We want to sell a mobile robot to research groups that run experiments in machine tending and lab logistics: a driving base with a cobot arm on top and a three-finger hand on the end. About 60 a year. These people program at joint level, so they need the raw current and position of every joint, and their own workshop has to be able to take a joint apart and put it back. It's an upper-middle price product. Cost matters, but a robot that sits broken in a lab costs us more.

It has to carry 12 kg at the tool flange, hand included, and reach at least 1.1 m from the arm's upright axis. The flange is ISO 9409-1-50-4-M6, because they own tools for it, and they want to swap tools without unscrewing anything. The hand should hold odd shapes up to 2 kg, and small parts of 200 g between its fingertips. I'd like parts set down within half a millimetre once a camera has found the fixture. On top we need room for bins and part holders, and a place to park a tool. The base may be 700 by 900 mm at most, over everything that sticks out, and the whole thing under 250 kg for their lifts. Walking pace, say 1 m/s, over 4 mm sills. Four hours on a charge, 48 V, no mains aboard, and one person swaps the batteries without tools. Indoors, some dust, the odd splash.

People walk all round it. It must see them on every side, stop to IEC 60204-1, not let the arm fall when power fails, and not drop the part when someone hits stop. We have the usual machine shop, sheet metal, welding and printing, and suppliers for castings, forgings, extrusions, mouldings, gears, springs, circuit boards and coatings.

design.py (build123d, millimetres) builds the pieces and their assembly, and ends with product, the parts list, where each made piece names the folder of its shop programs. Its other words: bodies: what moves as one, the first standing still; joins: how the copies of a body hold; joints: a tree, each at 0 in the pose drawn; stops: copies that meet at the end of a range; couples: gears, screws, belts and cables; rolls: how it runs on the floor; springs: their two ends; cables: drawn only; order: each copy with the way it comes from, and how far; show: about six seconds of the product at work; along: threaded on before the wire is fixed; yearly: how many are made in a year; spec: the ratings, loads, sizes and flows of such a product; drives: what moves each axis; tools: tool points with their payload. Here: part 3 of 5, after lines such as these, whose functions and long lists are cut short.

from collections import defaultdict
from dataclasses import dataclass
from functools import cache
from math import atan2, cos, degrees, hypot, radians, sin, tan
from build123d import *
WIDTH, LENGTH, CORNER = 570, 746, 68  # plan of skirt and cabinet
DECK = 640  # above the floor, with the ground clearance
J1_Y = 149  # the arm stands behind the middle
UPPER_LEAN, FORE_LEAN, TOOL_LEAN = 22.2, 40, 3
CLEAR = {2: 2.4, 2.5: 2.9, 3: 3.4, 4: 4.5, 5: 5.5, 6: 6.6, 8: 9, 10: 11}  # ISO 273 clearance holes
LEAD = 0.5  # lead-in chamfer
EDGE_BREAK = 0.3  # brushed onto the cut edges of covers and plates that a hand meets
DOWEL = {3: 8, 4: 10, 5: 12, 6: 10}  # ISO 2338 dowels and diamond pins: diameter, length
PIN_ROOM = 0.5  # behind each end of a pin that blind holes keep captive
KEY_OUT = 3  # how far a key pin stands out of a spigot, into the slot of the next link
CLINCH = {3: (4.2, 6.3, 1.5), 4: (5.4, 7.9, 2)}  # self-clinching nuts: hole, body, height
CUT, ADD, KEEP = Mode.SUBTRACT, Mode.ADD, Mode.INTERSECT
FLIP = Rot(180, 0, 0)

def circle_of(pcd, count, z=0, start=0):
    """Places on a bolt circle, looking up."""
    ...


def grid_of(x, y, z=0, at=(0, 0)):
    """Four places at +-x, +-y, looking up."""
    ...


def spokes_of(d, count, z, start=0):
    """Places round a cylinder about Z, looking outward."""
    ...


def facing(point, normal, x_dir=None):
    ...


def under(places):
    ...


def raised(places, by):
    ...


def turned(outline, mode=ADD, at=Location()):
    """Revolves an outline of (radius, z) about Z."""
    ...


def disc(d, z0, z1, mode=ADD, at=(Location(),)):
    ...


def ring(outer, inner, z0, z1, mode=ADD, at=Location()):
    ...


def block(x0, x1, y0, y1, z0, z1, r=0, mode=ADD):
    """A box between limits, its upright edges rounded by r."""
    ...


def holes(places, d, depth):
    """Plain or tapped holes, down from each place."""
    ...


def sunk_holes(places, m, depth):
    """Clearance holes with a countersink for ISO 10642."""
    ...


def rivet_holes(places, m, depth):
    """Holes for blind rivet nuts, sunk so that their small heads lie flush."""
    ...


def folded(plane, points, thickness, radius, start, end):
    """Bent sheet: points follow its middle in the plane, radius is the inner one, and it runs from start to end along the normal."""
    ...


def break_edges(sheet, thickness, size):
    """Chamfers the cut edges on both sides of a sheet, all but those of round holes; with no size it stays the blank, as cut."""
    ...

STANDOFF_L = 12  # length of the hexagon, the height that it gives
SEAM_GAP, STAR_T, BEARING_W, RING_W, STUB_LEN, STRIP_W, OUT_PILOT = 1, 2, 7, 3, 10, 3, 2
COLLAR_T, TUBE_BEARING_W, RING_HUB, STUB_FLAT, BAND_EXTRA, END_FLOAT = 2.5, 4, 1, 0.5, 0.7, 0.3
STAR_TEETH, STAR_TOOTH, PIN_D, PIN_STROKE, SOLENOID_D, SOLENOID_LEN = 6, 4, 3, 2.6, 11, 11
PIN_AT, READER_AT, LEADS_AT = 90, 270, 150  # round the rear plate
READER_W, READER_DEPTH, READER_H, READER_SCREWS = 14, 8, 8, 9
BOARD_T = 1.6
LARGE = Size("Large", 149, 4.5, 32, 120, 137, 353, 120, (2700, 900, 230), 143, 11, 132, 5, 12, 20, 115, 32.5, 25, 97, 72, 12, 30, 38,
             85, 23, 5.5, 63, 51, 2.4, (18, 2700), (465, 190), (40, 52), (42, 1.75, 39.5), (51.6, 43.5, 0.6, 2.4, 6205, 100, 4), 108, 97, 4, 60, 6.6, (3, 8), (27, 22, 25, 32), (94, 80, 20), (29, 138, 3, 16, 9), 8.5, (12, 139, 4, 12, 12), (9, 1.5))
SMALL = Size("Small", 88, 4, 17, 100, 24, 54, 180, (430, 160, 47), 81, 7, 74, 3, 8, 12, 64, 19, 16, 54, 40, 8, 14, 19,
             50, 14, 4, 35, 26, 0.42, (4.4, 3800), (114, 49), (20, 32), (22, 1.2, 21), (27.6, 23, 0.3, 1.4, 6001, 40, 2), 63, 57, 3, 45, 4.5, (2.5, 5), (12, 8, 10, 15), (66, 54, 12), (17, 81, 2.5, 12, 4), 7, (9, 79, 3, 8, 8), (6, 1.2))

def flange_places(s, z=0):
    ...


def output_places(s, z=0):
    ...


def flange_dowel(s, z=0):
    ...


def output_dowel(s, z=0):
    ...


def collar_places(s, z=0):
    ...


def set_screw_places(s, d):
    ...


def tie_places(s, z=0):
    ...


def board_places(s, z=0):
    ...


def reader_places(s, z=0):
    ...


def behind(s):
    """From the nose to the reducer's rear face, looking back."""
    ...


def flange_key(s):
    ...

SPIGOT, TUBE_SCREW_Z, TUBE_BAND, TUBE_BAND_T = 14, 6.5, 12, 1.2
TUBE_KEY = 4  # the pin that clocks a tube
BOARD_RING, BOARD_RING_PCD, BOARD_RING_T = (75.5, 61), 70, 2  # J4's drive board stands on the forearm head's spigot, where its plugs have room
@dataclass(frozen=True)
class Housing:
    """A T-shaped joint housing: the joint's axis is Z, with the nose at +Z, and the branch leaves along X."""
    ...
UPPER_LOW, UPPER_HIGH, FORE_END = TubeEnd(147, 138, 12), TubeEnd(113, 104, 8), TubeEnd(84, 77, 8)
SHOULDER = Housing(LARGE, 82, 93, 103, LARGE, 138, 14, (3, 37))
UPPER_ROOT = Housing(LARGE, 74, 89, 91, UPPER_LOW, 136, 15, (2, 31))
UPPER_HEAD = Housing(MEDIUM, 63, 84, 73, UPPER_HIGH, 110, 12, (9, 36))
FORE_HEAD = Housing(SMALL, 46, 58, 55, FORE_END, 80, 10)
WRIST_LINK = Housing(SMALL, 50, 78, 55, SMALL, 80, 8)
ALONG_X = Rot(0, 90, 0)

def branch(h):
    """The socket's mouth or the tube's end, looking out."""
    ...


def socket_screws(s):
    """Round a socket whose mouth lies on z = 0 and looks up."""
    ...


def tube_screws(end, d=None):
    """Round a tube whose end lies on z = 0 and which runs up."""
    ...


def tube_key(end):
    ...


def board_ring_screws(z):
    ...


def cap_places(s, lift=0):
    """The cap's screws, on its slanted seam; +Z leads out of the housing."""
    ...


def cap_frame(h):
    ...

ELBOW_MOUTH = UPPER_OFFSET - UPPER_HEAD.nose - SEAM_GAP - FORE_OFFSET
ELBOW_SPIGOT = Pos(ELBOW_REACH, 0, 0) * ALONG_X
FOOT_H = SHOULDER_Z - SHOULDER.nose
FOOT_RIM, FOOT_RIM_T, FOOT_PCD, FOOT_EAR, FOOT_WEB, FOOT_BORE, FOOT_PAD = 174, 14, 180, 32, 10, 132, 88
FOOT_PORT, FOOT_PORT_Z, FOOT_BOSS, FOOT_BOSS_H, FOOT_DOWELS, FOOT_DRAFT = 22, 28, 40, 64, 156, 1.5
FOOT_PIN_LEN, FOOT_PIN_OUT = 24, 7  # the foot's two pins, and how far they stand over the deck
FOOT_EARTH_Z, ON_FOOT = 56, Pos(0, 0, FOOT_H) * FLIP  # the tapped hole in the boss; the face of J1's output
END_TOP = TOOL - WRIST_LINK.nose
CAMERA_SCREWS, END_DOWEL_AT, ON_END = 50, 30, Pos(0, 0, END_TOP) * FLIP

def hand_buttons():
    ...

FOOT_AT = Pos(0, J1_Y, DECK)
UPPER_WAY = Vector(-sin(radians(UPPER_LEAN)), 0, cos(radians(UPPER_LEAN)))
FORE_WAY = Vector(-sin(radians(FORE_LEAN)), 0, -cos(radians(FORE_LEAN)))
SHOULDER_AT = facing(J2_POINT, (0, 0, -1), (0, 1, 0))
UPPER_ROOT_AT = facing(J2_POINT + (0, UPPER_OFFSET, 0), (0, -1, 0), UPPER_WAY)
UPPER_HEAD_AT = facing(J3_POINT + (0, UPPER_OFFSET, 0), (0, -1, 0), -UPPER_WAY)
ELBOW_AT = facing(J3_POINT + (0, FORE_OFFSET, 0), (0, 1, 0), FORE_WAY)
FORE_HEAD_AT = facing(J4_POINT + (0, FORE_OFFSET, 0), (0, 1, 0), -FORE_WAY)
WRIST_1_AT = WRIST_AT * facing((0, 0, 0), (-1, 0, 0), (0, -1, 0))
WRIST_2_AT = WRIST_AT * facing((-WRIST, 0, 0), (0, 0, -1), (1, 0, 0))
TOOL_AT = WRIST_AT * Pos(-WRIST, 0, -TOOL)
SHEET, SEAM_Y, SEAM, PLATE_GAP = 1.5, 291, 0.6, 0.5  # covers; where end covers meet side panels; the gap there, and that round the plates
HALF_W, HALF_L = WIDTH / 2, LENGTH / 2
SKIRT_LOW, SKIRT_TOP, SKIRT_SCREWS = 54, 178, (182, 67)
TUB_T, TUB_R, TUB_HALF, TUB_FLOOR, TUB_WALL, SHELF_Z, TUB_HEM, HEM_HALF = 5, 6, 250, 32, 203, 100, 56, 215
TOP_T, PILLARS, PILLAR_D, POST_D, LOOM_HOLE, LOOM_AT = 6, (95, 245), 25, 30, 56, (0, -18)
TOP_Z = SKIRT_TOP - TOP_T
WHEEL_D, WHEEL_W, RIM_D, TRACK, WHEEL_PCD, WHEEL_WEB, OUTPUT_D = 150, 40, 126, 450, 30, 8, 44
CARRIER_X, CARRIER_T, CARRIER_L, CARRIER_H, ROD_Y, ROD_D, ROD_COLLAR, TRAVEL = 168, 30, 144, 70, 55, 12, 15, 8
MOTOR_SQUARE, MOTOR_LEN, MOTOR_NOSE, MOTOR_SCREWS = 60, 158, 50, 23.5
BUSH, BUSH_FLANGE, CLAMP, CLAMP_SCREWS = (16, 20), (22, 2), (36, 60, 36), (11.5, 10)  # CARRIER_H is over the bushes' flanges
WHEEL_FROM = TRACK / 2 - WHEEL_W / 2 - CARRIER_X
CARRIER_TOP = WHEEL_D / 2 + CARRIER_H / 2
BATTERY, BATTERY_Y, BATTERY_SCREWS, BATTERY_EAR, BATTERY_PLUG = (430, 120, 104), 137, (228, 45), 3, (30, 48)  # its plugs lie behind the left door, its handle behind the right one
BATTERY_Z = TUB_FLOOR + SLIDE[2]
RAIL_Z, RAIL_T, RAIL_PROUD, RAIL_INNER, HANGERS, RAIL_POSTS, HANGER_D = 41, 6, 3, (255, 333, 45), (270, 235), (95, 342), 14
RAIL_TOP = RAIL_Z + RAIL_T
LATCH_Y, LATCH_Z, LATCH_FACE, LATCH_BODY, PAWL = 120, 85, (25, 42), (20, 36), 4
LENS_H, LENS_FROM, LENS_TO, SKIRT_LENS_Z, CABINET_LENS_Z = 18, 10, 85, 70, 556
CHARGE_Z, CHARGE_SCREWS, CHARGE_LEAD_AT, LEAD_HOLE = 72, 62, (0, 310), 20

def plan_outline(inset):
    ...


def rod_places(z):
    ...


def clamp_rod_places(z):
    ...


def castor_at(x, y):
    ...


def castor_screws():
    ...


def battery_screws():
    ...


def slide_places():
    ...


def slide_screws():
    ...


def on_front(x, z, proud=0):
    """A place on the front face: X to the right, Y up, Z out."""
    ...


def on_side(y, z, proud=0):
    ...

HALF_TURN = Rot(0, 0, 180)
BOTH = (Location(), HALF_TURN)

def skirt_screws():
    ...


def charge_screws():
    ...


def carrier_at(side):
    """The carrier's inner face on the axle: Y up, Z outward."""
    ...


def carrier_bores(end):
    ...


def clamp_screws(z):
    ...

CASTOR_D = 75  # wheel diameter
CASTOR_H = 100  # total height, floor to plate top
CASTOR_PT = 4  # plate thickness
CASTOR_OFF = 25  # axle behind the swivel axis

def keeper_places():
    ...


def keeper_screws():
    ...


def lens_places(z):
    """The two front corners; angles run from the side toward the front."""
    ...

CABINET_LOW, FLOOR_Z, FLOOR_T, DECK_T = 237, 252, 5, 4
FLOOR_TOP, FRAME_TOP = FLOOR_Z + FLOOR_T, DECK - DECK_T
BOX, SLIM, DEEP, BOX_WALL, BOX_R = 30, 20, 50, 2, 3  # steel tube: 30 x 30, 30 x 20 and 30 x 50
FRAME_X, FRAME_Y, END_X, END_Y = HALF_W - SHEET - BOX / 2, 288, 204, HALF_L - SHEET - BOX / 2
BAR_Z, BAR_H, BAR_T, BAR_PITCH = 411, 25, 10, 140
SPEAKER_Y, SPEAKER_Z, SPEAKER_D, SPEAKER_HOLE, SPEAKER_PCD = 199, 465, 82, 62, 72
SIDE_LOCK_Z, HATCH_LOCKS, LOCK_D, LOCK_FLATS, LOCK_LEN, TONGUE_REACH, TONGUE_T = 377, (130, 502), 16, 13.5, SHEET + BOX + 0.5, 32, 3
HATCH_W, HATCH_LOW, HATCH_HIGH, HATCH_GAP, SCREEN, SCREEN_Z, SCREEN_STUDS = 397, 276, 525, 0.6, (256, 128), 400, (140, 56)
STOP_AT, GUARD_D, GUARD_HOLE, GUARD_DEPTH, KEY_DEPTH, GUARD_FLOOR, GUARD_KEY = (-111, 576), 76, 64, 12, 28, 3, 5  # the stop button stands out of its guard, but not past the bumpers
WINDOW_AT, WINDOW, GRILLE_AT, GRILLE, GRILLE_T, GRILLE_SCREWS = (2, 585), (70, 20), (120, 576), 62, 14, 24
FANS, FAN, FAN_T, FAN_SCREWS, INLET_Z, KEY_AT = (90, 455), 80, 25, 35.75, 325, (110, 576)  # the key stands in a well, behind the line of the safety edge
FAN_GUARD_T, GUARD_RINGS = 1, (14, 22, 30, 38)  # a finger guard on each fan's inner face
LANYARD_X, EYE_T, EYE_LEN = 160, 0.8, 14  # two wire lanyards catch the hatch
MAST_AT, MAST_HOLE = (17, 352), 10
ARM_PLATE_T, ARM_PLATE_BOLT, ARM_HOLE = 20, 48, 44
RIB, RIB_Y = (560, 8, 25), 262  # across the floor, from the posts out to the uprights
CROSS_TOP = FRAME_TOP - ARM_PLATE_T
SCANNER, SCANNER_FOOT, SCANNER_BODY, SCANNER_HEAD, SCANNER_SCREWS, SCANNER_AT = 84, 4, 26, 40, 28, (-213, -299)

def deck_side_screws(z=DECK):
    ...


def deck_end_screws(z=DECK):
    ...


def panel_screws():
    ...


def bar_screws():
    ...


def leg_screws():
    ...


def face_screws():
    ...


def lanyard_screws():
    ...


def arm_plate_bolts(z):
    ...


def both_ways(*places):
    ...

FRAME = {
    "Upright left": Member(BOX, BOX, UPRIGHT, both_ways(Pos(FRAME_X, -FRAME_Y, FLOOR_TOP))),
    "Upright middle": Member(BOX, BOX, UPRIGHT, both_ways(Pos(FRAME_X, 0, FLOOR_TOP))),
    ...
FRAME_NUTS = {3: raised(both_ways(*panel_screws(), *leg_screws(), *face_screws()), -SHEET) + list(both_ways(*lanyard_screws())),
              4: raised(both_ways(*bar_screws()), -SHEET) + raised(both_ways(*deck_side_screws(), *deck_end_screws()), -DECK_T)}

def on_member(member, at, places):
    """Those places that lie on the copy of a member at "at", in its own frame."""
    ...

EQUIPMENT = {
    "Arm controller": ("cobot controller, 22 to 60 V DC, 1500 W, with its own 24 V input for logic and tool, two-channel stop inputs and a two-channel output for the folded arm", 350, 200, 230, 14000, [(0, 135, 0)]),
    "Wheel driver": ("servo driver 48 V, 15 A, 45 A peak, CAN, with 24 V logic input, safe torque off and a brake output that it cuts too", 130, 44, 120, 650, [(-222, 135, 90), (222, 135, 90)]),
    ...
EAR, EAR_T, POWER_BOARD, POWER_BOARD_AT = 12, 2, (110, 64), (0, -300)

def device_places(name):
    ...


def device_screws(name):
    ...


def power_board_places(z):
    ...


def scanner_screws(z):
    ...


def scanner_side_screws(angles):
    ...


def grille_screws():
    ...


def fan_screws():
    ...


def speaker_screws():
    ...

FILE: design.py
def make_fan_frame():
    with BuildPart() as frame:
        block(-FAN / 2, FAN / 2, -FAN / 2, FAN / 2, -FAN_T, 0, 4)
        ring(FAN - 4, 30, -22, 0, CUT)
        with BuildSketch(Plane.XY.offset(-FAN_T)):
            Circle(FAN / 2 - 2)
            Circle(15, mode=CUT)
            Rectangle(FAN, 4, mode=CUT)
            Rectangle(4, FAN, mode=CUT)
        extrude(amount=3, mode=CUT)
        holes(grid_of(FAN_SCREWS, FAN_SCREWS), CLEAR[4], FAN_T)
    return frame.part


def make_fan_guard():
    """Its slots are 6 wide; the fan's lead leaves through the middle."""
    with BuildPart() as guard:
        with BuildSketch():
            with Locations(Rot(0, 0, 45), Rot(0, 0, -45)):
                Rectangle(2 * hypot(FAN_SCREWS, FAN_SCREWS), 3)
            with GridLocations(2 * FAN_SCREWS, 2 * FAN_SCREWS, 2, 2):
                Circle(4.2)
            Circle(GUARD_RINGS[0] - 1, mode=CUT)
            for r in GUARD_RINGS:
                add(Circle(r + 1, mode=Mode.PRIVATE) - Circle(r - 1, mode=Mode.PRIVATE))
        extrude(amount=-FAN_GUARD_T)
        holes(grid_of(FAN_SCREWS, FAN_SCREWS), CLEAR[4], FAN_GUARD_T)
    return guard.part


def make_fan_rotor():
    with BuildPart() as rotor:
        ring(35, 30.2, -21, -2)
        with Locations(*[Rot(0, 0, 360 * k / 7) * Pos(26.5, 0, -11.5) * Rot(45, 0, 0) for k in range(7)]):
            Box(19.5, 1.2, 16)
    return rotor.part


# ---------------------------------------------------------------- deck and what stands on it
POCKETS, POCKET, POCKET_DEPTH, POCKET_SCREWS, NEST = ((175, 73), (-4, -222)), (92, 78), 30, (52, 30), (46, 27)
DISPLAY_AT, DISPLAY, DISPLAY_SCREWS, DECK_LAMP_AT = (152, 279), (158, 104), (40, 57), (163, 193)
MAST_FOOT, MAST_SCREWS, MAST_D, MAST_H = (36, 30), 12, 20, 84  # a rubber antenna, which bends aside for a finger; it ends under the shoulder's sweep
DECK_SEAM_Y, STRAP, STRAP_X, STRAP_SCREWS = 14, (144, 26), 169, (60, 6.5)  # the deck is two plates
WELL_AT, WELL = (-168, 86), (88, 86)  # the second bin
TRAY_X, TRAY_Y, TRAY_T, TRAY_STEP = (-255, -66), (-292, 268), 15, (-112, 30)
TRAY_SCREWS = ((-200, -240), (-80, -240), (-80, -75), (-243, -75), (-243, 150), (-125, 250))
CATCHES, CATCH_SCREWS, BIN_AT, BIN, SLIT_AT, SLIT = ((-231, -271), (-162, -271), (-93, -271), (-212, 240)), 17, (-160, -22), (100, 36), (-228, -9), (11, 38)  # the slit is as wide as the laser needs
STUD_AT, STUD_D, STUD_H = (-160, 186), 24, 32
STAND_AT, STAND_BASE, STAND_T, STAND_TOP, STAND_H, STAND_LEG, STAND_SHIFT = (193, -194), (94, 136), 10, (90, 100), 80, 15, 4
STAND_HOLES = ((0, 7), (-30, 17), (0, 17), (30, 17))  # spare, from its front edge
REST_D, REST_BORE, REST_H, REST_PCD = 70, 36, 14, 54
PEDESTAL_AT, PEDESTAL, PEDESTAL_H, BRACKET_T, BRACKET_R = (-2, -66), (110, 96), 65, 2, 2
PEDESTAL_FEET, PEDESTAL_SCREWS = (41, 30), (30, 42)


def stand_screws(z):
    return grid_of(STAND_BASE[0] / 2 - 9, STAND_BASE[1] / 2 - 7, z)


def stand_legs(z):
    return grid_of((STAND_TOP[0] - STAND_LEG) / 2, (STAND_TOP[1] - STAND_LEG) / 2, z, (0, STAND_SHIFT))


def foot_bolts(z):
    return [Pos(0, J1_Y) * p for p in circle_of(FOOT_PCD, 4, z, 45)]


def foot_dowels(z):
    return [Pos(0, J1_Y) * p for p in circle_of(FOOT_DOWELS, 2, z, 90)]


def deck_nuts():
    return [Pos(*at, DECK) for at in TRAY_SCREWS] + [Pos(*STAND_AT) * p for p in stand_screws(DECK)]


def make_deck_lamp():
    with BuildPart() as lamp:
        turned([(0, -9), (3.6, -9), (4.6, -DECK_T - 0.2), (3.9, -DECK_T - 0.2), (3.9, 0), (5, 0), (5, 0.6), (2, 1.4), (0, 1.4)])
    return lamp.part


def mast_screws(z):
    return under([Pos(x * MAST_SCREWS, 0, z) for x in (-1, 1)])


def strap_screws(z):
    return [p for x in (-1, 1) for p in grid_of(*STRAP_SCREWS, z, (x * STRAP_X, DECK_SEAM_Y))]


def make_deck(front=False, edge=EDGE_BREAK):
    side = -1 if front else 1
    with BuildPart() as deck:
        with BuildSketch(Plane.XY.offset(FRAME_TOP)):
            plan_outline(SHEET + PLATE_GAP)
            with Locations(*POCKETS):
                Rectangle(*POCKET, mode=CUT)
            with Locations(DISPLAY_AT):
                Rectangle(DISPLAY[0] + 0.6, DISPLAY[1] + 0.6, mode=CUT)
            with Locations((0, J1_Y)):
                Circle(ARM_HOLE / 2, mode=CUT)
            with Locations(PEDESTAL_AT):
                Circle(LEAD_HOLE / 2, mode=CUT)
        extrude(amount=DECK_T)
        sunk_holes(both_ways(*deck_side_screws(), *deck_end_screws()), 4, DECK_T)
        sunk_holes([Pos(*MAST_AT) * p for p in mast_screws(FRAME_TOP)] + strap_screws(DECK), 3, DECK_T)
        holes([Pos(*MAST_AT, DECK)], MAST_HOLE + 2, DECK_T)
        holes(foot_bolts(DECK), CLEAR[10], DECK_T)
        holes(foot_dowels(DECK), CLEAR[6], DECK_T)
        holes([p for at in POCKETS for p in grid_of(*POCKET_SCREWS, DECK, at)] + grid_of(*DISPLAY_SCREWS, DECK, DISPLAY_AT), 3, DECK_T)
        rivet_holes(deck_nuts(), 5, DECK_T)
        holes(grid_of(*PEDESTAL_FEET, DECK, PEDESTAL_AT), CLEAR[4], DECK_T)
        holes([Pos(*DECK_LAMP_AT, DECK)], 8, DECK_T)
        block(-WIDTH, WIDTH, DECK_SEAM_Y + side * SEAM / 2, side * LENGTH, FRAME_TOP, DECK, mode=KEEP)
        break_edges(deck, DECK_T, edge)
    return deck.part


def make_deck_strap():
    with BuildPart() as strap:
        block(-STRAP[0] / 2, STRAP[0] / 2, -STRAP[1] / 2, STRAP[1] / 2, -DECK_T, 0, 3)
        holes(grid_of(*STRAP_SCREWS), 3, DECK_T)
    return strap.part


def make_arm_plate():
    with BuildPart() as plate:
        with BuildSketch(Plane.XY.offset(CROSS_TOP)):
            half = [(80, -BOX / 2), (80, J1_Y + 65), (68, J1_Y + 77), (68, FRAME_Y + BOX / 2)]
            Polygon(*half, *[(-x, y) for x, y in half[::-1]], align=None)
            with Locations((0, J1_Y)):
                Circle(ARM_HOLE / 2, mode=CUT)
        extrude(amount=ARM_PLATE_T)
        holes(foot_bolts(FRAME_TOP), 10, ARM_PLATE_T)
        holes(foot_dowels(FRAME_TOP), 6, FOOT_PIN_LEN - FOOT_PIN_OUT - DECK_T + PIN_ROOM)
        sunk_holes(arm_plate_bolts(FRAME_TOP), 8, ARM_PLATE_T)
    return plate.part


def make_pocket():
    a, b = POCKET[0] / 2, POCKET[1] / 2
    with BuildPart() as pocket:
        block(-a - 11, a + 11, -b - 2, b + 2, -2, 0, 3)
        block(-a - 2, a + 2, -b - 2, b + 2, -POCKET_DEPTH - 2, -2, 3)
        block(-a, a, -b, b, -POCKET_DEPTH, 0, 1, CUT)
        holes(grid_of(*POCKET_SCREWS), CLEAR[3], 2)
        holes([Pos(x, 0, -POCKET_DEPTH) for x in (-12, 12)], CLEAR[4], 2)
    return pocket.part


def make_nest():
    with BuildPart() as nest:
        block(-NEST[0] / 2, NEST[0] / 2, -NEST[0] / 2, NEST[0] / 2, 0, NEST[1], 3)
        holes(under([Pos(x, 0) for x in (-12, 12)]), 4, 13)
    return nest.part


def make_display():
    a, b = DISPLAY[0] / 2, DISPLAY[1] / 2
    with BuildPart() as display:
        block(-a, a, -b, b, -16, 0)
        block(14 - a, a - 14, 12 - b, b - 12, -1.5, 0, mode=CUT)
        block(-50, 50, -b - 10, b + 10, -DECK_T - 2, -DECK_T, 2)
        holes(grid_of(*DISPLAY_SCREWS, -DECK_T), CLEAR[3], 2)
    return display.part


def make_mast():
    r, h = MAST_FOOT[0] / 2, MAST_FOOT[1]
    with BuildPart() as mast:
        turned([(0, 0), (r - LEAD, 0), (r, LEAD), (r, h - 1), (r - 1, h), (0, h)])
        holes([Pos(0, 0, h)], 10, h)
        holes(mast_screws(0), 3, 11)
    return mast.part


def make_antenna():
    r, h = MAST_D / 2, MAST_H - MAST_FOOT[1]
    with BuildPart() as antenna:
        turned([(0, -12), (5, -12), (5, 0), (r, 0), (r, h - 2), (r - 2, h), (0, h)])
    return antenna.part


def catch_screws(z):
    return [Pos(x + k * CATCH_SCREWS, y, z) for x, y in CATCHES for k in (-1, 1)]


def make_tray(edge=EDGE_BREAK):
    (x0, x1), (y0, y1) = TRAY_X, TRAY_Y
    with BuildPart() as tray:
        with BuildSketch():
            Polygon((x0, y0), (x1, y0), (x1, TRAY_STEP[1]), (TRAY_STEP[0], TRAY_STEP[1] + x1 - TRAY_STEP[0]), (TRAY_STEP[0], y1), (x0, y1), align=None)
            with Locations(BIN_AT):
                RectangleRounded(*BIN, 4, mode=CUT)
            with Locations(WELL_AT):
                RectangleRounded(*WELL, 4, mode=CUT)
            with Locations(SLIT_AT):
                SlotOverall(SLIT[1], SLIT[0], rotation=90, mode=CUT)
        extrude(amount=TRAY_T)
        break_edges(tray, TRAY_T, edge)
        sunk_holes([Pos(*at, TRAY_T) for at in TRAY_SCREWS], 5, TRAY_T)
        sunk_holes([Pos(*STUD_AT) * FLIP], 5, TRAY_T)
        holes(catch_screws(TRAY_T), 3, 10)
    return tray.part


def make_bin(size=BIN):
    a, b = size[0] / 2 - 0.4, size[1] / 2 - 0.4
    with BuildPart() as liner:
        block(-a, a, -b, b, 0, TRAY_T, 4)
        block(-a - 3, a + 3, -b - 3, b + 3, TRAY_T, TRAY_T + 1.2, 5)
        block(2 - a, a - 2, 2 - b, b - 2, 2, TRAY_T + 2, 2, CUT)
    return liner.part


def make_catch():
    with BuildPart() as catch:
        block(-22, 22, -9, 9, 0, 2, 3)
        for x in (-8.5, 8.5):
            block(x - 4.5, x + 4.5, -7, 7, 2, 9, 2)
        holes([Pos(k * CATCH_SCREWS, 0, 2) for k in (-1, 1)], CLEAR[3], 2)
    return catch.part


def make_catch_ball():
    with BuildPart() as ball:
        turned([(0, -4), (2.5, -4), (2.5, -2.5), (1.5, -1.5), (1.5, 1.5), (2.5, 2.5), (2.5, 4), (0, 4)], at=ALONG_X)
    return ball.part


def make_stud():
    r = STUD_D / 2
    with BuildPart() as stud:
        turned([(0, 0), (r - LEAD, 0), (r, LEAD), (r, 6), (r - 2, 8), (r - 2, 12), (r - 4, 14), (r - 4, STUD_H - 5), (r - 7, STUD_H), (0, STUD_H)])
        holes([FLIP], 5, 15)
    return stud.part


def make_stand_base():
    with BuildPart() as base:
        block(-STAND_BASE[0] / 2, STAND_BASE[0] / 2, -STAND_BASE[1] / 2, STAND_BASE[1] / 2, 0, STAND_T, 3)
        block(-28, 28, STAND_SHIFT - 32, STAND_SHIFT + 32, 0, STAND_T, 4, CUT)
        sunk_holes(stand_screws(STAND_T), 5, STAND_T)
        sunk_holes(under(stand_legs(0)), 5, STAND_T)
        holes([Pos(x, y - STAND_BASE[1] / 2, STAND_T) for x, y in STAND_HOLES], CLEAR[4], STAND_T)
    return base.part


def make_stand_leg():
    with BuildPart() as leg:
        block(-STAND_LEG / 2, STAND_LEG / 2, -STAND_LEG / 2, STAND_LEG / 2, 0, STAND_H - 2 * STAND_T)
        holes([FLIP, Pos(0, 0, STAND_H - 2 * STAND_T)], 5, 16)
    return leg.part


def rest_screws(z):
    return [Pos(0, STAND_SHIFT) * p for p in circle_of(REST_PCD, 4, z, 45)]


def make_stand_top():
    with BuildPart() as top:
        block(-STAND_TOP[0] / 2, STAND_TOP[0] / 2, STAND_SHIFT - STAND_TOP[1] / 2, STAND_SHIFT + STAND_TOP[1] / 2, 0, STAND_T, 2)
        holes([Pos(0, STAND_SHIFT, STAND_T)], REST_BORE, STAND_T)
        sunk_holes(stand_legs(STAND_T), 5, STAND_T)
        holes(rest_screws(STAND_T), 4, STAND_T)
    return top.part


def make_tool_rest():
    with BuildPart() as rest:
        ring(REST_D, REST_BORE, 0, REST_H)
        chamfer(rest.edges().filter_by(GeomType.CIRCLE), 0.8)
        sunk_holes(circle_of(REST_PCD, 4, REST_H, 45), 4, REST_H)
    return rest.part


def pedestal_screws():
    return [turn * facing((PEDESTAL[0] / 2, y * PEDESTAL_SCREWS[0], PEDESTAL_SCREWS[1]), (1, 0, 0)) for turn in BOTH for y in (-1, 1)]


def make_pedestal():
    x, b, mid = PEDESTAL[0] / 2 - SHEET - BRACKET_T / 2, PEDESTAL[1] / 2 - SHEET - BRACKET_R, BRACKET_T / 2
    half = [(x, PEDESTAL_H - mid), (x, mid), (x - 18, mid)]
    with BuildPart() as pedestal:
        folded(Plane.XZ, [(-u, z) for u, z in half[::-1]] + half, BRACKET_T, BRACKET_R, -b, b)
        holes(grid_of(*PEDESTAL_FEET, BRACKET_T), CLINCH[4][0], BRACKET_T)
        holes(pedestal_screws(), CLINCH[3][0], SHEET + BRACKET_T)
        holes(grid_of(SCANNER_SCREWS, SCANNER_SCREWS, PEDESTAL_H), CLEAR[4], BRACKET_T)
        holes([Pos(0, 0, PEDESTAL_H)], 20, BRACKET_T)
    return pedestal.part


def make_pedestal_sleeve():
    x, y = PEDESTAL[0] / 2 - SHEET / 2, PEDESTAL[1] / 2 - SHEET / 2
    with BuildPart() as sleeve:
        folded(Plane.XY, [(-x, y), (-x, -y), (x, -y), (x, y)], SHEET, BRACKET_R, 0.3, PEDESTAL_H)
        holes(pedestal_screws(), CLEAR[3], SHEET)
    return sleeve.part


def make_scanner_cradle():
    x, mid = SCANNER / 2 + BRACKET_T / 2 + BRACKET_R, -BRACKET_T / 2
    with BuildPart() as cradle:
        folded(Plane.XZ, [(-x, SCANNER_BODY - 1), (-x, mid), (x, mid), (x, SCANNER_BODY - 1)], BRACKET_T, BRACKET_R, -34, 34)
        holes(grid_of(SCANNER_SCREWS, SCANNER_SCREWS), CLEAR[4], BRACKET_T)
        holes([Location()], 20, BRACKET_T)
        holes(raised(scanner_side_screws((0, 180)), BRACKET_T + BRACKET_R), CLEAR[3], BRACKET_T)
    return cradle.part


def make_scanner_roof():
    y, z, r = (SCANNER + BRACKET_T) / 2, SCANNER_BODY + SCANNER_HEAD + 1 + BRACKET_T / 2, 39
    with BuildPart() as roof:
        folded(Plane.YZ, [(y, 8), (y, z), (0, z)], BRACKET_T, BRACKET_R, -32, 32)
        disc(2 * r, z - BRACKET_T / 2, z + BRACKET_T / 2, at=[Pos(0, -3)])
        holes(raised(scanner_side_screws((90,)), BRACKET_T), CLEAR[3], BRACKET_T)
    return roof.part


# ================================================================ where each copy lies, on which body, and the order of assembly
PLACES, BODIES = defaultdict(list), defaultdict(list, frame=[])
JOINS, JOINTS, DRIVES, COUPLES, STOPS, SPRINGS, CABLES = [], [], [], [], [], [], []
SCREWS = {}
HERE = Location()
X, Y, Z = Vector(1, 0, 0), Vector(0, 1, 0), Vector(0, 0, 1)


def point(at, x=0, y=0, z=0):
    return [round(v, 3) for v in (at * Pos(x, y, z)).position]


def heading(at, way=Z):
    return [round(v, 5) for v in (at * Pos(way)).position - at.position]


class Stage:
    """What is put together on one bench. Places and ways are given in the frame "at"."""

    def __init__(self, name, body, at=HERE):
        self.name, self.body, self.at, self.steps = name, body, at, []

    def lay(self, piece, place=HERE, body=None):
        PLACES[piece].append(self.at * place)
        name = f"{piece}-{len(PLACES[piece])}"
        BODIES[body or self.body].append(name)
        return name

    def put(self, names, way=Z, travel=80, **more):
        self.steps.append({"put": list(names), **({"from": heading(self.at, way), "travel": travel} if self.steps and not more else more)})

    def fit(self, piece, place=HERE, way=Z, travel=80, body=None, join=(), **more):
        """One copy, from that way; join: (other copy, kind)."""
        name = self.lay(piece, place, body)
        self.put([name], way, travel, **more)
        if join:
            JOINS.append([name, *join])
        return name

    def each(self, piece, places, travel=30, body=None, join=(), then=()):
        """Copies that come along their own Z; then: the moves further out, where that way is blocked."""
        ways, names = defaultdict(list), []
        for place in places:
            names.append(self.lay(piece, place, body))
            ways[tuple(round(v, 3) + 0 for v in heading(place))].append((names[-1], place))
        for batch in ways.values():
            way = Vector(heading(batch[0][1]))
            around = {"path": [heading(self.at, move) for move in (way * travel, *then)]} if then else {}
            self.put([name for name, _ in batch], way, travel, **around)
        JOINS.extend([name, *join] for name in names if join)
        return names

    def screw(self, norm, m, length, places, body=None, then=()):
        piece = f"{dict(ISO4762='Cap', ISO7380='Button', ISO10642='Countersunk', ISO4026='Set')[norm]} screw M{m}x{length}"
        SCREWS[piece] = (norm, m, length)
        return self.each(piece, places, length + 10, body, then=then)

    def take(self, stage, way=Z, travel=150):
        """A group from another bench; way is in the product's frame."""
        self.steps += [{"group": stage.name, "steps": stage.steps}, {"put": ["@" + stage.name], "from": [round(v, 5) for v in way], "travel": travel}]


def hinge(name, on, moves, at, span=None, way=Z, **more):
    JOINTS.append({"name": name, "type": "hinge", "on": on, "moves": moves, "at": point(at), "axis": heading(at, way), **({"range": list(span)} if span else {}), **more})


CAP, BUTTON, FLAT, SET, DIAMOND = "ISO4762", "ISO7380", "ISO10642", "ISO4026", "Diamond pin"
robot = Stage("robot", "frame")
# Every screw of the arm, the hand and the base that has no lock nut is set with medium threadlocker.

# ---------------------------------------------------------------- base
tub = robot.fit("Chassis tub")
robot.fit("Tub grommet", Pos(*CHARGE_LEAD_AT, SHELF_Z), join=(tub, "snap"))

for n, (i, j) in enumerate(((-1, -1), (1, -1), (-1, 1), (1, 1)), 1):
    at, fork, wheel = castor_at(i, j), f"castor {n} fork", f"castor {n} wheel"
    robot.put([robot.lay("Castor plate", at), robot.lay("Castor fork", at, fork), robot.lay("Castor wheel", at, wheel)], -Z, 120)
    hinge(f"castor {n} swivel", "frame", fork, at)
    hinge(f"castor {n}", fork, wheel, at * Pos(-CASTOR_OFF, 0, CASTOR_D / 2 - CASTOR_H), way=Y)
for k, side in enumerate((1, -1)):
    robot.screw(CAP, 8, 20, [p for n, p in enumerate(castor_screws()) if n % 4 // 2 != k], then=(X * 9 * side, -Z * 100))
robot.each("Lock nut M8", under(raised(castor_screws(), -CASTOR_PT - TUB_T)))
robot.each("Rail post", under(grid_of(*RAIL_POSTS, SHELF_Z)), 80)
robot.screw(CAP, 6, 16, grid_of(*RAIL_POSTS, SHELF_Z + TUB_T))
robot.each("Base pillar", grid_of(*PILLARS, SHELF_Z + TUB_T))
robot.screw(CAP, 10, 20, under(grid_of(*PILLARS, SHELF_Z)))
for side, word in ((-1, "left"), (1, "right")):
    at, carrier_body, wheel_body = carrier_at(side), f"{word} carrier", f"{word} wheel"
    unit = Stage(f"{word} drive", carrier_body, at)
    carrier = unit.fit("Wheel carrier")
    bushes = [unit.each("Guide bush", carrier_bores(end), join=(carrier, "press")) for end in (-1, 1)]
    motor, output = unit.lay("Wheel motor"), unit.lay("Wheel motor output", HERE, wheel_body)
    unit.put([motor, output], -Z, 60)
    unit.screw(CAP, 5, 40, grid_of(MOTOR_SCREWS, MOTOR_SCREWS, CARRIER_T))
    unit.fit("Rod clamp", HERE, -Z, 180)
    unit.screw(CAP, 4, 45, clamp_screws(-CLAMP[2]))
    hub = unit.fit("Wheel hub", Pos(0, 0, WHEEL_FROM), body=wheel_body)
    unit.fit("Tyre", Pos(0, 0, WHEEL_FROM), body=wheel_body, join=(hub, "glue"))
    unit.screw(CAP, 6, 20, circle_of(WHEEL_PCD, 6, WHEEL_FROM + 2 + WHEEL_WEB), wheel_body)
    robot.take(unit, Z, 200)
    rods = robot.each("Guide rod", rod_places(TUB_FLOOR)[side > 0::2], 160)
    robot.each("Guide rod", [clamp_rod_places(TUB_FLOOR)[side > 0]], 160)
    for spring, place in zip(robot.each("Wheel spring", rod_places(CARRIER_TOP)[side > 0::2], 90), rod_places(CARRIER_TOP)[side > 0::2]):
        SPRINGS.append({"copy": spring, "from": [carrier_body, point(place)], "to": ["frame", point(place, z=TOP_Z - CARRIER_TOP)]})
    JOINTS.append({"name": f"{word} spring", "type": "slide", "on": "frame", "moves": carrier_body, "at": point(at), "axis": [0, 0, 1], "range": [0, TRAVEL], "holds_by": "load"})
    STOPS.append({"joint": f"{word} spring", "at": TRAVEL, "between": [bushes[1][side < 0], rods[0]]})
    JOINTS.append({"name": wheel_body, "type": "hinge", "on": carrier_body, "moves": wheel_body, "at": point(at), "axis": [1, 0, 0]})
    DRIVES.append({"joint": wheel_body, "by": [motor, output], "rated": 23, "peak": 60, "speed": 900, "brake": True})
robot.screw(CAP, 6, 16, under(rod_places(TUB_FLOOR - TUB_T) + clamp_rod_places(TUB_FLOOR - TUB_T)))
robot.each("Battery slide", slide_places(), 150)
robot.screw(CAP, 5, 16, under([at * p for at in slide_places() for p in raised(slide_screws(), -TUB_T)]))

lid = Stage("top plate", "frame")
top_plate = lid.fit("Top plate")
for place in grid_of(*HANGERS, RAIL_TOP):
    lid.fit("Rail hanger", place, -Z, join=(top_plate, "weld"))  # fillet welds
lid.fit("Grommet 6", Pos(*LOOM_AT, TOP_Z), join=(top_plate, "snap"))
robot.take(lid)
robot.screw(BUTTON, 6, 16, rod_places(SKIRT_TOP) + clamp_rod_places(SKIRT_TOP))
rail = robot.fit("Bumper rail", HERE, -Z, 100)
robot.screw(CAP, 6, 16, under(grid_of(*HANGERS, RAIL_Z) + grid_of(*RAIL_POSTS, RAIL_Z)))
for turn in BOTH:
    robot.at = turn
    robot.fit("End bumper", HERE, -Y, 120, join=(rail, "glue"))
    robot.fit("Side bumper", HERE, X, 40, join=(rail, "glue"))
robot.at = HERE
for y in (-BATTERY_Y, BATTERY_Y):
    robot.fit("Battery", Pos(0, y, BATTERY_Z), X, 560)
for k, side in enumerate((-1, 1)):
    robot.each("Thumb screw M5", battery_screws()[k::2], 12, then=(X * 100 * side,))
for at in keeper_places():
    out = Vector(heading(at))
    robot.fit("Latch keeper", at, path=[[0, 0, 10], heading(at, Z * 80)])
    for place, side in zip(keeper_screws(), (-1, 1)):
        robot.each("Thumb screw M4", [at * place], 16, then=(Vector(heading(at, X)) * 20 * side, out * 100))


def fit_lights(stage, cover, z):
    for place in lens_places(z):
        inward = Vector(heading(place, Vector(-1, -1, 0).normalized()))
        lens = stage.fit("Corner lens", place, inward, 40, join=(cover, "glue"))
        stage.fit("Light strip", place, inward, 40, join=(lens, "glue"))


for turn, word in zip(BOTH, ("Front", "Rear")):
    robot.at = turn
    skirt = Stage(f"{word.lower()} skirt", "frame", turn)
    fit_lights(skirt, skirt.fit(f"{word} skirt"), SKIRT_LENS_Z)
    robot.take(skirt, heading(turn, -Y))
    robot.screw(BUTTON, 3, 8, skirt_screws())
    door = robot.fit("Side door", on_side(0, 0), X, 40)
    for y in (-LATCH_Y, LATCH_Y):  # pawl first, then swung in
        at = turn * on_side(y, LATCH_Z)
        robot.fit("Latch", on_side(y, LATCH_Z), join=(door, "snap"), turn={"at": point(at, y=LATCH_FACE[1] / 2), "axis": heading(at, X), "angle": -35}, path=[heading(at, -Y * PAWL), heading(at, Z * 40)])
robot.put([robot.lay("Charging block", on_front(0, CHARGE_Z)), *[robot.lay("Charging plate", on_front(x, CHARGE_Z, 6)) for x in (-29, 29)]], -Y, 40)
robot.screw(BUTTON, 4, 12, raised(charge_screws(), 6))
robot.at = HERE
robot.each("Cabinet post", grid_of(*PILLARS, SKIRT_TOP))

# ---------------------------------------------------------------- cabinet
cage = Stage("cabinet frame", "frame")
floor = cage.fit("Cabinet floor")
tubes, ribs = {}, [cage.fit("Floor rib", Pos(0, y, FLOOR_TOP)) for y in (-RIB_Y, RIB_Y)]
for name in ("Upright left", "Upright middle", "Upright right", "End post", "Side rail", "Lintel", "Top rail", "End rail", "Arm beam", "Deck beam"):
    tubes[name] = [cage.fit(name, place, Z, 300) for place in FRAME[name].places]
weld = lambda a, *others: JOINS.extend([a, b, "weld"] for b in others)  # MAG welds
for k in range(2):
    left, middle, right = (tubes[f"Upright {word}"][k] for word in ("left", "middle", "right"))
    posts = tubes["End post"][2 * k:2 * k + 2]
    weld(floor, left, middle, right, *posts, ribs[k])
    weld(tubes["Top rail"][k], left, middle, right, tubes["Deck beam"][0])
    weld(tubes["Side rail"][2 * k], middle, right)
    weld(tubes["Side rail"][2 * k + 1], middle, left)
    weld(tubes["Lintel"][k], *posts)
    weld(tubes["End rail"][k], *posts)
    weld(tubes["Arm beam"][0], middle)
    weld(tubes["Arm beam"][1], (right, left)[k])
for k, beam in enumerate(tubes["Arm beam"]):
    cage.each("Beam sleeve", under(arm_plate_bolts(CROSS_TOP - BOX_WALL))[2 * k:2 * k + 2], 62, join=(beam, "weld"), then=(-Y * (100 + k * FRAME_Y), Z * 250))
for m, places in FRAME_NUTS.items():  # their holes are drilled after welding, and they are set after coating
    seats = [(at * p, tube) for name, member in FRAME.items() for at, tube in zip(member.places, tubes[name]) for p in on_member(member, at, places)]
    JOINS.extend([nut, tube, "crimp"] for nut, (_, tube) in zip(cage.each(f"Rivet nut M{m}", [place for place, _ in seats]), seats))
cage.fit("Grommet 5", Pos(*LOOM_AT, FLOOR_Z), join=(floor, "snap"))
cage.fit("Antenna bush", Pos(*MAST_AT, FRAME_TOP) * FLIP, -Z, 30, join=(tubes["End rail"][1], "snap"))
for turn in BOTH:
    at = turn * Pos(*SCANNER_AT, FLOOR_Z) * FLIP
    cage.put([cage.lay("Scanner foot", at), cage.lay("Scanner", at)], -Z)
cage.screw(CAP, 4, 16, scanner_screws(FLOOR_TOP), then=(Z * RIB[2],))
fuses = Stage("power board", "frame", Pos(*POWER_BOARD_AT, FLOOR_TOP + STANDOFF_L))
fuses.fit("Power board")
fuses.each("Standoff", under(power_board_places(0)))
fuses.each("Nut M3", power_board_places(BOARD_T))
robot.steps.append({"group": fuses.name, "steps": fuses.steps})
cage.put(["@" + fuses.name], -Y, 150)
cage.screw(CAP, 3, 10, under([Pos(*POWER_BOARD_AT) * p for p in power_board_places(FLOOR_Z)]))
robot.take(cage)
robot.screw(CAP, 10, 100, grid_of(*PILLARS, FLOOR_TOP))


def fit_locks(stage, places):
    stage.each("Cam lock", places, 50)
    stage.each("Panel nut M16", [p * Pos(0, 0, -SHEET) * FLIP for p in places], 50)


def fit_tongues(stage, places):
    backs = raised(places, -LOCK_LEN - TONGUE_T)
    for place in backs:
        stage.fit("Lock tongue", place, -Vector(heading(place)), 20)
    stage.each("Washer M4", under(backs), 15)
    stage.screw(BUTTON, 4, 8, raised(under(backs), 0.8))


for k, turn in enumerate(BOTH):
    robot.at = turn
    panel = Stage(f"side panel {k + 1}", "frame", turn)
    sheet = panel.fit("Side panel", on_side(0, 0))
    speakers, locks = ([on_side(y, z) for y in (SPEAKER_Y, -SPEAKER_Y)] for z in (SPEAKER_Z, SIDE_LOCK_Z))
    panel.each("Clinch nut M3", under([at * p for at in speakers for p in raised(speaker_screws(), -SHEET)]), join=(sheet, "press"))
    panel.each("Speaker", speakers, 50)
    panel.screw(BUTTON, 3, 6, [at * p for at in speakers for p in raised(speaker_screws(), 3)])
    fit_locks(panel, locks)
    robot.take(panel, heading(turn, X), 80)
    robot.screw(BUTTON, 3, 8, panel_screws())
    robot.fit("Side bar", on_side(0, BAR_Z), X, 30)
    robot.screw(FLAT, 4, 20, raised(bar_screws(), BAR_T))
    fit_tongues(robot, locks)
robot.at = HERE
for name in EQUIPMENT:
    for at in device_places(name):
        robot.fit(name, at, *((Y * at.position.Y / abs(at.position.Y), 150) if abs(at.position.Y) > FRAME_Y else (Z, 420)))
    robot.screw(CAP, 4, 8, [at * p for at in device_places(name) for p in device_screws(name)], then=(Z * 80,))
arm_plate = robot.fit("Arm plate")
robot.screw(FLAT, 8, 40, arm_plate_bolts(FRAME_TOP))
for piece, place in zip(("Dowel 6x24", "Diamond pin 6x24"), foot_dowels(DECK + FOOT_PIN_OUT - FOOT_PIN_LEN)):
    robot.each(piece, [place * Rot(0, 0, 90)], join=(arm_plate, "press"))

front = Stage("front cover", "frame")
cover = front.fit("Front cover")
fit_lights(front, cover, CABINET_LENS_Z)
front.fit("Stop guard", on_front(*STOP_AT), -Y, 50, join=(cover, "snap"))
at = on_front(*STOP_AT, -GUARD_DEPTH)
front.put([front.lay("Stop switch", at), front.lay("Stop button", at)], -Y, 90)
front.each("Switch nut", [at * Pos(0, 0, -GUARD_FLOOR) * FLIP], 60)
front.fit("Data link", on_front(*WINDOW_AT), Y, 40, join=(cover, "glue"))
front.fit("Buzzer", on_front(*GRILLE_AT), -Y, 30, join=(cover, "glue"))
front.fit("Buzzer grille", on_front(*GRILLE_AT), -Y, 30)
front.each("Tapping screw", [p * Pos(0, 0, -SHEET) * FLIP for p in grille_screws()])
robot.take(front, -Y)
hatch = Stage("hatch", "frame")
sheet = hatch.fit("Hatch", on_front(0, 0))
hatch.fit("Hatch hook", on_front(0, 0), Y, 30, join=(sheet, "weld"))  # spot welds
studs = [on_front(0, SCREEN_Z, -SHEET) * p * FLIP for p in grid_of(*SCREEN_STUDS)]
hatch.each("Weld stud", studs, join=(sheet, "weld"))
hatch.fit("Touch screen", on_front(0, SCREEN_Z), Y, 50)
HATCH_EYES = [p * Rot(0, 0, -90) for p in raised(studs[2:], 2)]
hatch.each("Lanyard eye", HATCH_EYES)
hatch.each("Flange nut M3", raised(studs[:2], 2) + raised(studs[2:], 2 + EYE_T))
locks = [on_front(x * HATCH_LOCKS[0], HATCH_LOCKS[1]) for x in (-1, 1)]
fit_locks(hatch, locks)
robot.steps += [{"group": hatch.name, "steps": hatch.steps},
                {"put": ["@hatch"], "turn": {"at": [0, -HALF_L + SHEET / 2, HATCH_LOW], "axis": [1, 0, 0], "angle": 20}, "path": [[0, -4, 12], [0, -150, 0]]}]
fit_tongues(robot, locks)
LINTEL_EYES = [p * Rot(0, 0, 90) for p in lanyard_screws()]
robot.each("Lanyard eye", LINTEL_EYES)
robot.screw(BUTTON, 3, 8, raised(lanyard_screws(), EYE_T))
rear = Stage("rear cover", "frame", HALF_TURN)
cover = rear.fit("Rear cover")
fit_lights(rear, cover, CABINET_LENS_Z)
for x in (-FANS[0], FANS[0]):
    rear.put([rear.lay(piece, on_front(x, FANS[1], -SHEET)) for piece in ("Fan", "Fan rotor")], Y, 40)
rear.screw(BUTTON, 4, 35, fan_screws())
rear.put([rear.lay("Fan guard", on_front(x * FANS[0], FANS[1], -SHEET - FAN_T)) for x in (-1, 1)], Y, 40)
rear.each("Lock nut M4", under(raised(fan_screws(), -SHEET - FAN_T - FAN_GUARD_T)))
rear.fit("Key well", on_front(*KEY_AT), -Y, 50, join=(cover, "snap"))
KEY_SWITCH_AT = on_front(*KEY_AT, -KEY_DEPTH)
rear.put([rear.lay(piece, KEY_SWITCH_AT) for piece in ("Key switch", "Switch key")], -Y, 90)
rear.each("Switch nut", [KEY_SWITCH_AT * Pos(0, 0, -GUARD_FLOOR) * FLIP], 60)
robot.take(rear, Y)
robot.screw(BUTTON, 3, 8, both_ways(*leg_screws(), *face_screws()))

deck, fore_deck = Stage("deck", "frame"), Stage("front deck", "frame")
deck_plate, fore_plate = deck.fit("Deck"), fore_deck.fit("Front deck")
fore_deck.fit("Deck grommet", Pos(*PEDESTAL_AT, FRAME_TOP), join=(fore_plate, "snap"))
for bench, sheet, at, nest in zip((deck, fore_deck), (deck_plate, fore_plate), POCKETS, ("Grey nest", "Black nest")):
    bench.each("Rivet nut M5", [p for p in deck_nuts() if (p.position.Y > DECK_SEAM_Y) == (bench is deck)], join=(sheet, "crimp"))
    bench.fit("Deck pocket", Pos(*at, FRAME_TOP), -Z)
    bench.screw(BUTTON, 3, 6, under(grid_of(*POCKET_SCREWS, FRAME_TOP - 2, at)))
    bench.fit(nest, Pos(*at, FRAME_TOP - POCKET_DEPTH))
    bench.screw(BUTTON, 4, 8, under([Pos(at[0] + x, at[1], FRAME_TOP - POCKET_DEPTH - 2) for x in (-12, 12)]))
deck.fit("Deck display", Pos(*DISPLAY_AT, DECK), -Z)
deck.screw(BUTTON, 3, 6, under(grid_of(*DISPLAY_SCREWS, FRAME_TOP - 2, DISPLAY_AT)))
deck.fit("Deck lamp", Pos(*DECK_LAMP_AT, DECK), join=(deck_plate, "snap"))
deck.fit("Mast", Pos(*MAST_AT, DECK))
deck.screw(FLAT, 3, 12, [Pos(*MAST_AT) * p for p in mast_screws(FRAME_TOP)])
deck.fit("Antenna", Pos(*MAST_AT, DECK + MAST_FOOT[1]))
for x in (-STRAP_X, STRAP_X):
    deck.fit("Deck strap", Pos(x, DECK_SEAM_Y, FRAME_TOP), -Z)
deck.screw(FLAT, 3, 8, [p for p in strap_screws(DECK) if p.position.Y > DECK_SEAM_Y])
tower = Stage("deck scanner", "frame", Pos(*PEDESTAL_AT, DECK))
pedestal = tower.fit("Pedestal")
tower.each("Clinch nut M4", grid_of(*PEDESTAL_FEET, BRACKET_T), 20, join=(pedestal, "press"), then=(Y * 100,))
tower.each("Clinch nut M3", under(raised(pedestal_screws(), -SHEET - BRACKET_T)), 20, join=(pedestal, "press"), then=(Y * 100,))
at = Pos(0, 0, PEDESTAL_H + BRACKET_T)
tower.fit("Scanner cradle", at)
tower.put([tower.lay("Scanner foot", at), tower.lay("Scanner", at)])
tower.screw(CAP, 4, 16, under(grid_of(SCANNER_SCREWS, SCANNER_SCREWS, PEDESTAL_H - BRACKET_T)))
for place in scanner_side_screws((0, 180)):
    tower.fit("Spacer", at * place, Z, 30)
tower.screw(BUTTON, 3, 10, [at * p for p in raised(scanner_side_screws((0, 180)), BRACKET_T + BRACKET_R)])
tower.fit("Scanner roof", at, Y, 100)
tower.screw(BUTTON, 3, 8, [at * p for p in raised(scanner_side_screws((90,)), BRACKET_T)])
tower.fit("Pedestal sleeve", HERE, -Y, 120)
tower.screw(BUTTON, 3, 6, pedestal_screws())
robot.steps.append({"group": tower.name, "steps": tower.steps})
fore_deck.put(["@" + tower.name])
fore_deck.screw(BUTTON, 4, 8, under(grid_of(*PEDESTAL_FEET, FRAME_TOP, PEDESTAL_AT)))
robot.take(deck)
robot.take(fore_deck)
robot.screw(FLAT, 3, 8, [p for p in strap_screws(DECK) if p.position.Y < DECK_SEAM_Y])
robot.screw(FLAT, 4, 12, both_ways(*deck_side_screws(), *deck_end_screws()))

tray = Stage("fixture plate", "frame", Pos(0, 0, DECK))
plate = tray.fit("Fixture plate")
tray.fit("Fixture bin", Pos(*BIN_AT), join=(plate, "glue"))
tray.fit("Fixture well", Pos(*WELL_AT), join=(plate, "glue"))
tray.fit("Locating stud", Pos(*STUD_AT, TRAY_T))
tray.screw(FLAT, 5, 25, [Pos(*STUD_AT) * FLIP])
for at in CATCHES:
    tray.put([tray.lay("Catch", Pos(*at, TRAY_T)), tray.lay("Catch roller", Pos(*at, TRAY_T + 6))])
tray.screw(BUTTON, 3, 8, catch_screws(TRAY_T + 2))
robot.take(tray)
robot.screw(FLAT, 5, 25, [Pos(*at, DECK + TRAY_T) for at in TRAY_SCREWS])
stand = Stage("tool stand", "frame", Pos(*STAND_AT, DECK))
stand.fit("Stand base")
stand.each("Stand leg", stand_legs(STAND_T))
stand.screw(FLAT, 5, 20, under(stand_legs(0)))
stand.fit("Stand top", Pos(0, 0, STAND_H - STAND_T))
stand.screw(FLAT, 5, 20, stand_legs(STAND_H))
stand.fit("Tool rest", Pos(0, STAND_SHIFT, STAND_H))
stand.screw(FLAT, 4, 20, rest_screws(STAND_H + REST_H))
robot.take(stand)
robot.screw(FLAT, 5, 20, [Pos(*STAND_AT, DECK) * p for p in stand_screws(STAND_T)])


# ---------------------------------------------------------------- arm
@dataclass(frozen=True)
class Axle:
    name: str
    piece: str
    housing: Housing
    at: Location
    body: str  # of the housing
    output: str  # of the output
    span: tuple

    nose = property(lambda j: j.at * Pos(0, 0, j.housing.nose))
    rear = property(lambda j: j.nose * behind(j.housing.size))


ELBOW_BEND = 180 - UPPER_LEAN - FORE_LEAN
AXES = (Axle("J1", "Shoulder housing", SHOULDER, SHOULDER_AT, "shoulder", "frame", (-270, 270)),
        Axle("J2", "Upper arm root", UPPER_ROOT, UPPER_ROOT_AT, "upper arm", "shoulder", (-180 - UPPER_LEAN, 180 - UPPER_LEAN)),
        Axle("J3", "Upper arm head", UPPER_HEAD, UPPER_HEAD_AT, "upper arm", "forearm", (-166 - ELBOW_BEND, 166 - ELBOW_BEND)),
        Axle("J4", "Forearm head", FORE_HEAD, FORE_HEAD_AT, "forearm", "wrist 1", (-180 - (90 - FORE_LEAN - TOOL_LEAN), 180 - (90 - FORE_LEAN - TOOL_LEAN))),
        Axle("J5", "Wrist housing", WRIST_LINK, WRIST_1_AT, "wrist 1", "wrist 2", (-270, 90)),
        Axle("J6", "Wrist housing", WRIST_LINK, WRIST_2_AT, "wrist 2", "hand", (-270, 270)))


def branch_of(j):
    return j.at * branch(j.housing)


J1, J2, J3, J4, J5, J6 = AXES
SOCKETS = {"J2": branch_of(J1), "J3": ELBOW_AT * Pos(0, 0, ELBOW_MOUTH), "J4": branch_of(J5), "J5": branch_of(J6)}  # the mouths that take the output flanges
OUTPUTS = {"J1": FOOT_AT * ON_FOOT, "J6": TOOL_AT * ON_END, **{name: at * FLIP * Pos(0, 0, -SEAM_GAP) for name, at in SOCKETS.items()}}  # the reducers' output faces


def board_seat(j):
    """The face that a joint's drive board stands on."""
    return branch_of(j) * Pos(0, 0, SPIGOT + BOARD_RING_T) * Rot(0, 0, 180) if j is J4 else j.rear * Pos(0, 0, j.housing.size.plate_z)


def press_dowel(stage, d, place, into, proud=None, body=None, kind="Dowel"):
    """Half of it stands out, unless proud says how much."""
    stage.each(f"{kind} {d}x{DOWEL[d]}", raised([place], (proud or DOWEL[d] / 2) - DOWEL[d]), 20, body, (into, "press"))


def build_joint(j, flange, flange_at=None, flange_screw=None):
    """One joint, built on its reducer; flange: the piece that is screwed to its output.
    It comes apart by its screws and a puller. The encoder's zero is set on the bench, with the two pin holes of the reducer in line with a gauge."""
    out = j.nose.inverse() * OUTPUTS[j.name]
    s, rotor_body, pin_body = j.housing.size, j.name + " rotor", j.name + " brake pin"
    kind = lambda word: f"{s.name} {word}"
    bench = Stage(j.name + " joint", j.body, j.nose)
    gear_in, gear_out, gear_case = bench.lay(kind("reducer input"), HERE, rotor_body), bench.lay(kind("reducer output"), out, j.output), bench.lay(kind("reducer case"))
    bench.put([gear_case, gear_in, gear_out])
    press_dowel(bench, s.m, flange_dowel(s, -s.skirt)[0] * FLIP, gear_case, kind=DIAMOND)

    bench.at = j.rear
    shaft = bench.fit(kind("rotor shaft"), body=rotor_body)
    bench.screw(SET, *s.set_screw, set_screw_places(s, s.stub + 2 * (s.set_screw[1] - STUB_FLAT)), rotor_body)
    case = bench.fit(kind("motor case"))
    stator = bench.fit(kind("stator"), join=(case, "glue"))
    rotor = bench.fit(kind("rotor"), Pos(0, 0, s.stack_from), body=rotor_body, join=(shaft, "glue"))
    washers = [bench.fit(kind("wave washer"), Pos(0, 0, s.washer_z + k * s.wave[2]), body=rotor_body) for k in range(s.wave[6])]
    star = bench.fit(kind("brake star"), Pos(0, 0, s.star_z), body=j.name + " brake star")
    bench.fit(kind("circlip"), Pos(0, 0, s.clip_z), body=rotor_body, join=(shaft, "snap"))
    bench.fit(kind("rear plate"))
    outer, inner = bench.lay(kind("bearing outer ring"), Pos(0, 0, s.case_len)), bench.lay(kind("bearing inner ring"), Pos(0, 0, s.case_len), rotor_body)
    bench.put([outer, inner])
    JOINS.append([inner, shaft, "press"])
    bench.screw(CAP, s.tie_m, s.tie, tie_places(s, s.plate_z))
    at = circle_of(2 * s.pin_r, 1, s.plate_z, PIN_AT)[0]
    solenoid, pin = bench.lay("Brake solenoid", at), bench.lay("Brake pin", at, pin_body)
    bench.put([solenoid, pin])
    bench.fit(kind("motor encoder ring"), Pos(0, 0, s.plate_z), body=rotor_body, join=(shaft, "press"))

    bench.at = j.nose
    tube = bench.fit(kind("wire tube"), out, Z, 200, j.output)
    bench.screw(CAP, 2, 6, [out * p for p in collar_places(s, COLLAR_T)], j.output)
    bench.at = j.rear
    outer, inner = bench.lay(kind("tube bearing outer ring"), Pos(0, 0, s.plate_z), rotor_body), bench.lay(kind("tube bearing inner ring"), Pos(0, 0, s.plate_z), j.output)
    bench.put([outer, inner])
    JOINS.append([inner, tube, "press"])
    bench.fit(kind("output encoder ring"), Pos(0, 0, s.plate_z + TUBE_BEARING_W), body=j.output, join=(tube, "press"))
    bench.fit("Encoder head", Rot(0, 0, READER_AT) * Pos(s.ring_d / 2 + 0.3 + READER_DEPTH - 2.5, 0, s.plate_z))
    bench.screw(CAP, 2, 12, reader_places(s, s.plate_z + READER_H))

    bench.at = j.nose
    housing = bench.fit(j.piece, Pos(0, 0, -j.housing.nose), -Z, 160)
    bench.screw(CAP, s.m, s.bolt, flange_places(s, s.flange_t - s.skirt))
    pinned = Stage(j.name + " flange", j.output, j.nose)  # its pins are pressed in on an anvil, so that no force goes through the reducer's bearing
    carrier = pinned.fit(flange, j.nose.inverse() * flange_at if flange_at else out)
    press_dowel(pinned, s.m, out * output_dowel(s)[0] * FLIP, carrier, kind=DIAMOND)
    if j.name in SOCKETS:
        press_dowel(pinned, s.lip[2], out * flange_key(s), carrier, KEY_OUT)
    robot.steps.append({"group": pinned.name, "steps": pinned.steps})
    bench.put(["@" + pinned.name])
    web, length = flange_screw or (s.web, {5: 16, 4: 12, 3: 10}[s.m])
    bench.screw(CAP, s.m, length, [out * p for p in output_places(s, web)], j.output)

    bench.at = branch_of(j)
    if not j.housing.socket:
        press_dowel(bench, TUBE_KEY, tube_key(j.housing.port), housing, KEY_OUT)
    if j is J4:
        bench.fit("Board carrier", Pos(0, 0, SPIGOT))
        bench.screw(CAP, 2.5, 6, board_ring_screws(SPIGOT + BOARD_RING_T))
    bench.at, size = board_seat(j), "Small" if s is SMALL else "Large"
    bench.each("Standoff", board_places(s))
    board = bench.fit(f"{size} drive board", Pos(0, 0, STANDOFF_L))
    bench.fit(f"{size} board bush", Pos(0, 0, STANDOFF_L), join=(board, "snap"))
    bench.screw(CAP, 3, 6, board_places(s, STANDOFF_L + BOARD_T))
    bench.at = j.at * cap_frame(j.housing)
    bench.fit(kind("cap"))
    bench.screw(CAP, s.cap[2], s.cap[3], cap_places(s, s.cap[4]))

    on, moves = (j.output, j.body) if j.name in ("J1", "J2") else (j.body, j.output)
    hinge(j.name, on, moves, j.nose, j.span, -Z if j.name == "J1" else Z)
    hinge(rotor_body, j.body, rotor_body, j.nose)
    hinge(j.name + " brake slip", rotor_body, j.name + " brake star", j.nose, holds_by=[washers[-1], star])  # it gives way before the reducer does
    COUPLES.append({"follows": rotor_body, "drive": j.name, "ratio": s.ratio if j.name == "J2" else -s.ratio, "between": [gear_in, gear_out], "unit": True})
    DRIVES.append({"joint": j.name, "by": [stator, rotor], "rated": s.rated, "peak": s.peak, "speed": s.speed, "brake": True})
    JOINTS.append({"name": j.name + " brake", "type": "slide", "on": j.body, "moves": pin_body, "at": point(j.rear * at), "axis": heading(j.rear, -Z), "range": [0, PIN_STROKE], "holds_by": [solenoid, pin]})  # drawn lifted; without power its spring drops it between the star's teeth
    return bench


STRETCHED = "opened"


def close_socket(j, link):
    """The radial screws between a joint's output flange and the next link, and the band and strip over them."""
    s = j.housing.size
    robot.screw(FLAT, s.lip[2], s.lip[4], [SOCKETS[j.name] * p for p in socket_screws(s)], j.output)
    robot.fit(f"{s.name} seam strip", j.nose * Pos(0, 0, SEAM_GAP + s.lip[0] - STRIP_W), body=j.output, join=(link, "glue"), in_place=STRETCHED)
    robot.fit(f"{s.name} seam band", j.nose * Pos(0, 0, SEAM_GAP + s.lip[0] - STRIP_W - s.band[0] - BAND_EXTRA), body=j.output, join=(link, "glue"), in_place=STRETCHED)


def close_tube(end, at, body, band, tube):
    robot.screw(FLAT, 4, 10, [at * p for p in tube_screws(end)], body)
    robot.fit(band, at, body=body, join=(tube, "glue"), in_place=STRETCHED)


first = build_joint(J1, "Foot", FOOT_AT, (FOOT_WEB, 20))
first.at = FOOT_AT
first.each("Port plug", spokes_of(FOOT_RIM - 3, 1, FOOT_PORT_Z), body="frame", join=("Foot-1", "press"))
robot.take(first)
for place in foot_bolts(DECK + FOOT_RIM_T):  # J1 is turned half round for the driver to reach the two under its branch
    robot.screw(CAP, 10, 35, [place], then=(X * place.position.X, Z * 250))
robot.fit("Large seam band", FOOT_AT * Pos(0, 0, FOOT_H - SEAM_GAP - LARGE.band[0]), join=("Foot-1", "glue"), in_place=STRETCHED)
robot.take(build_joint(J2, "Large output flange"), Y)
close_socket(J2, "Shoulder housing-1")
upper_tube = robot.fit("Upper tube", branch_of(J2), UPPER_WAY, body="upper arm")
close_tube(UPPER_LOW, branch_of(J2), "upper arm", "Upper tube band low", upper_tube)
robot.take(build_joint(J3, "Medium output flange"), UPPER_WAY)
close_tube(UPPER_HIGH, branch_of(J3), "upper arm", "Upper tube band high", upper_tube)
elbow = robot.fit("Elbow", ELBOW_AT, -Y, body="forearm")
close_socket(J3, elbow)
FORE_TUBE_AT = ELBOW_AT * ELBOW_SPIGOT
press_dowel(robot, TUBE_KEY, FORE_TUBE_AT * tube_key(FORE_END), elbow, KEY_OUT, "forearm")
fore_tube = robot.fit("Forearm tube", FORE_TUBE_AT, FORE_WAY, body="forearm")
close_tube(FORE_END, FORE_TUBE_AT, "forearm", "Forearm band black", fore_tube)
robot.take(build_joint(J4, "Small output flange"), FORE_WAY)
close_tube(FORE_END, branch_of(J4), "forearm", "Forearm band grey", fore_tube)
robot.take(build_joint(J5, "Small output flange"), Y)
close_socket(J4, "Wrist housing-1")
robot.take(build_joint(J6, "End module", TOOL_AT), heading(J5.nose))
close_socket(J5, "Wrist housing-2")

# ---------------------------------------------------------------- end module, changer and hand
robot.body, robot.at = "hand", TOOL_AT
robot.fit("Small seam band", Pos(0, 0, END_TOP - SEAM_GAP - SMALL.band[0]), join=("End module-1", "glue"), in_place=STRETCHED)
robot.each("Hand-guiding button", hand_buttons())
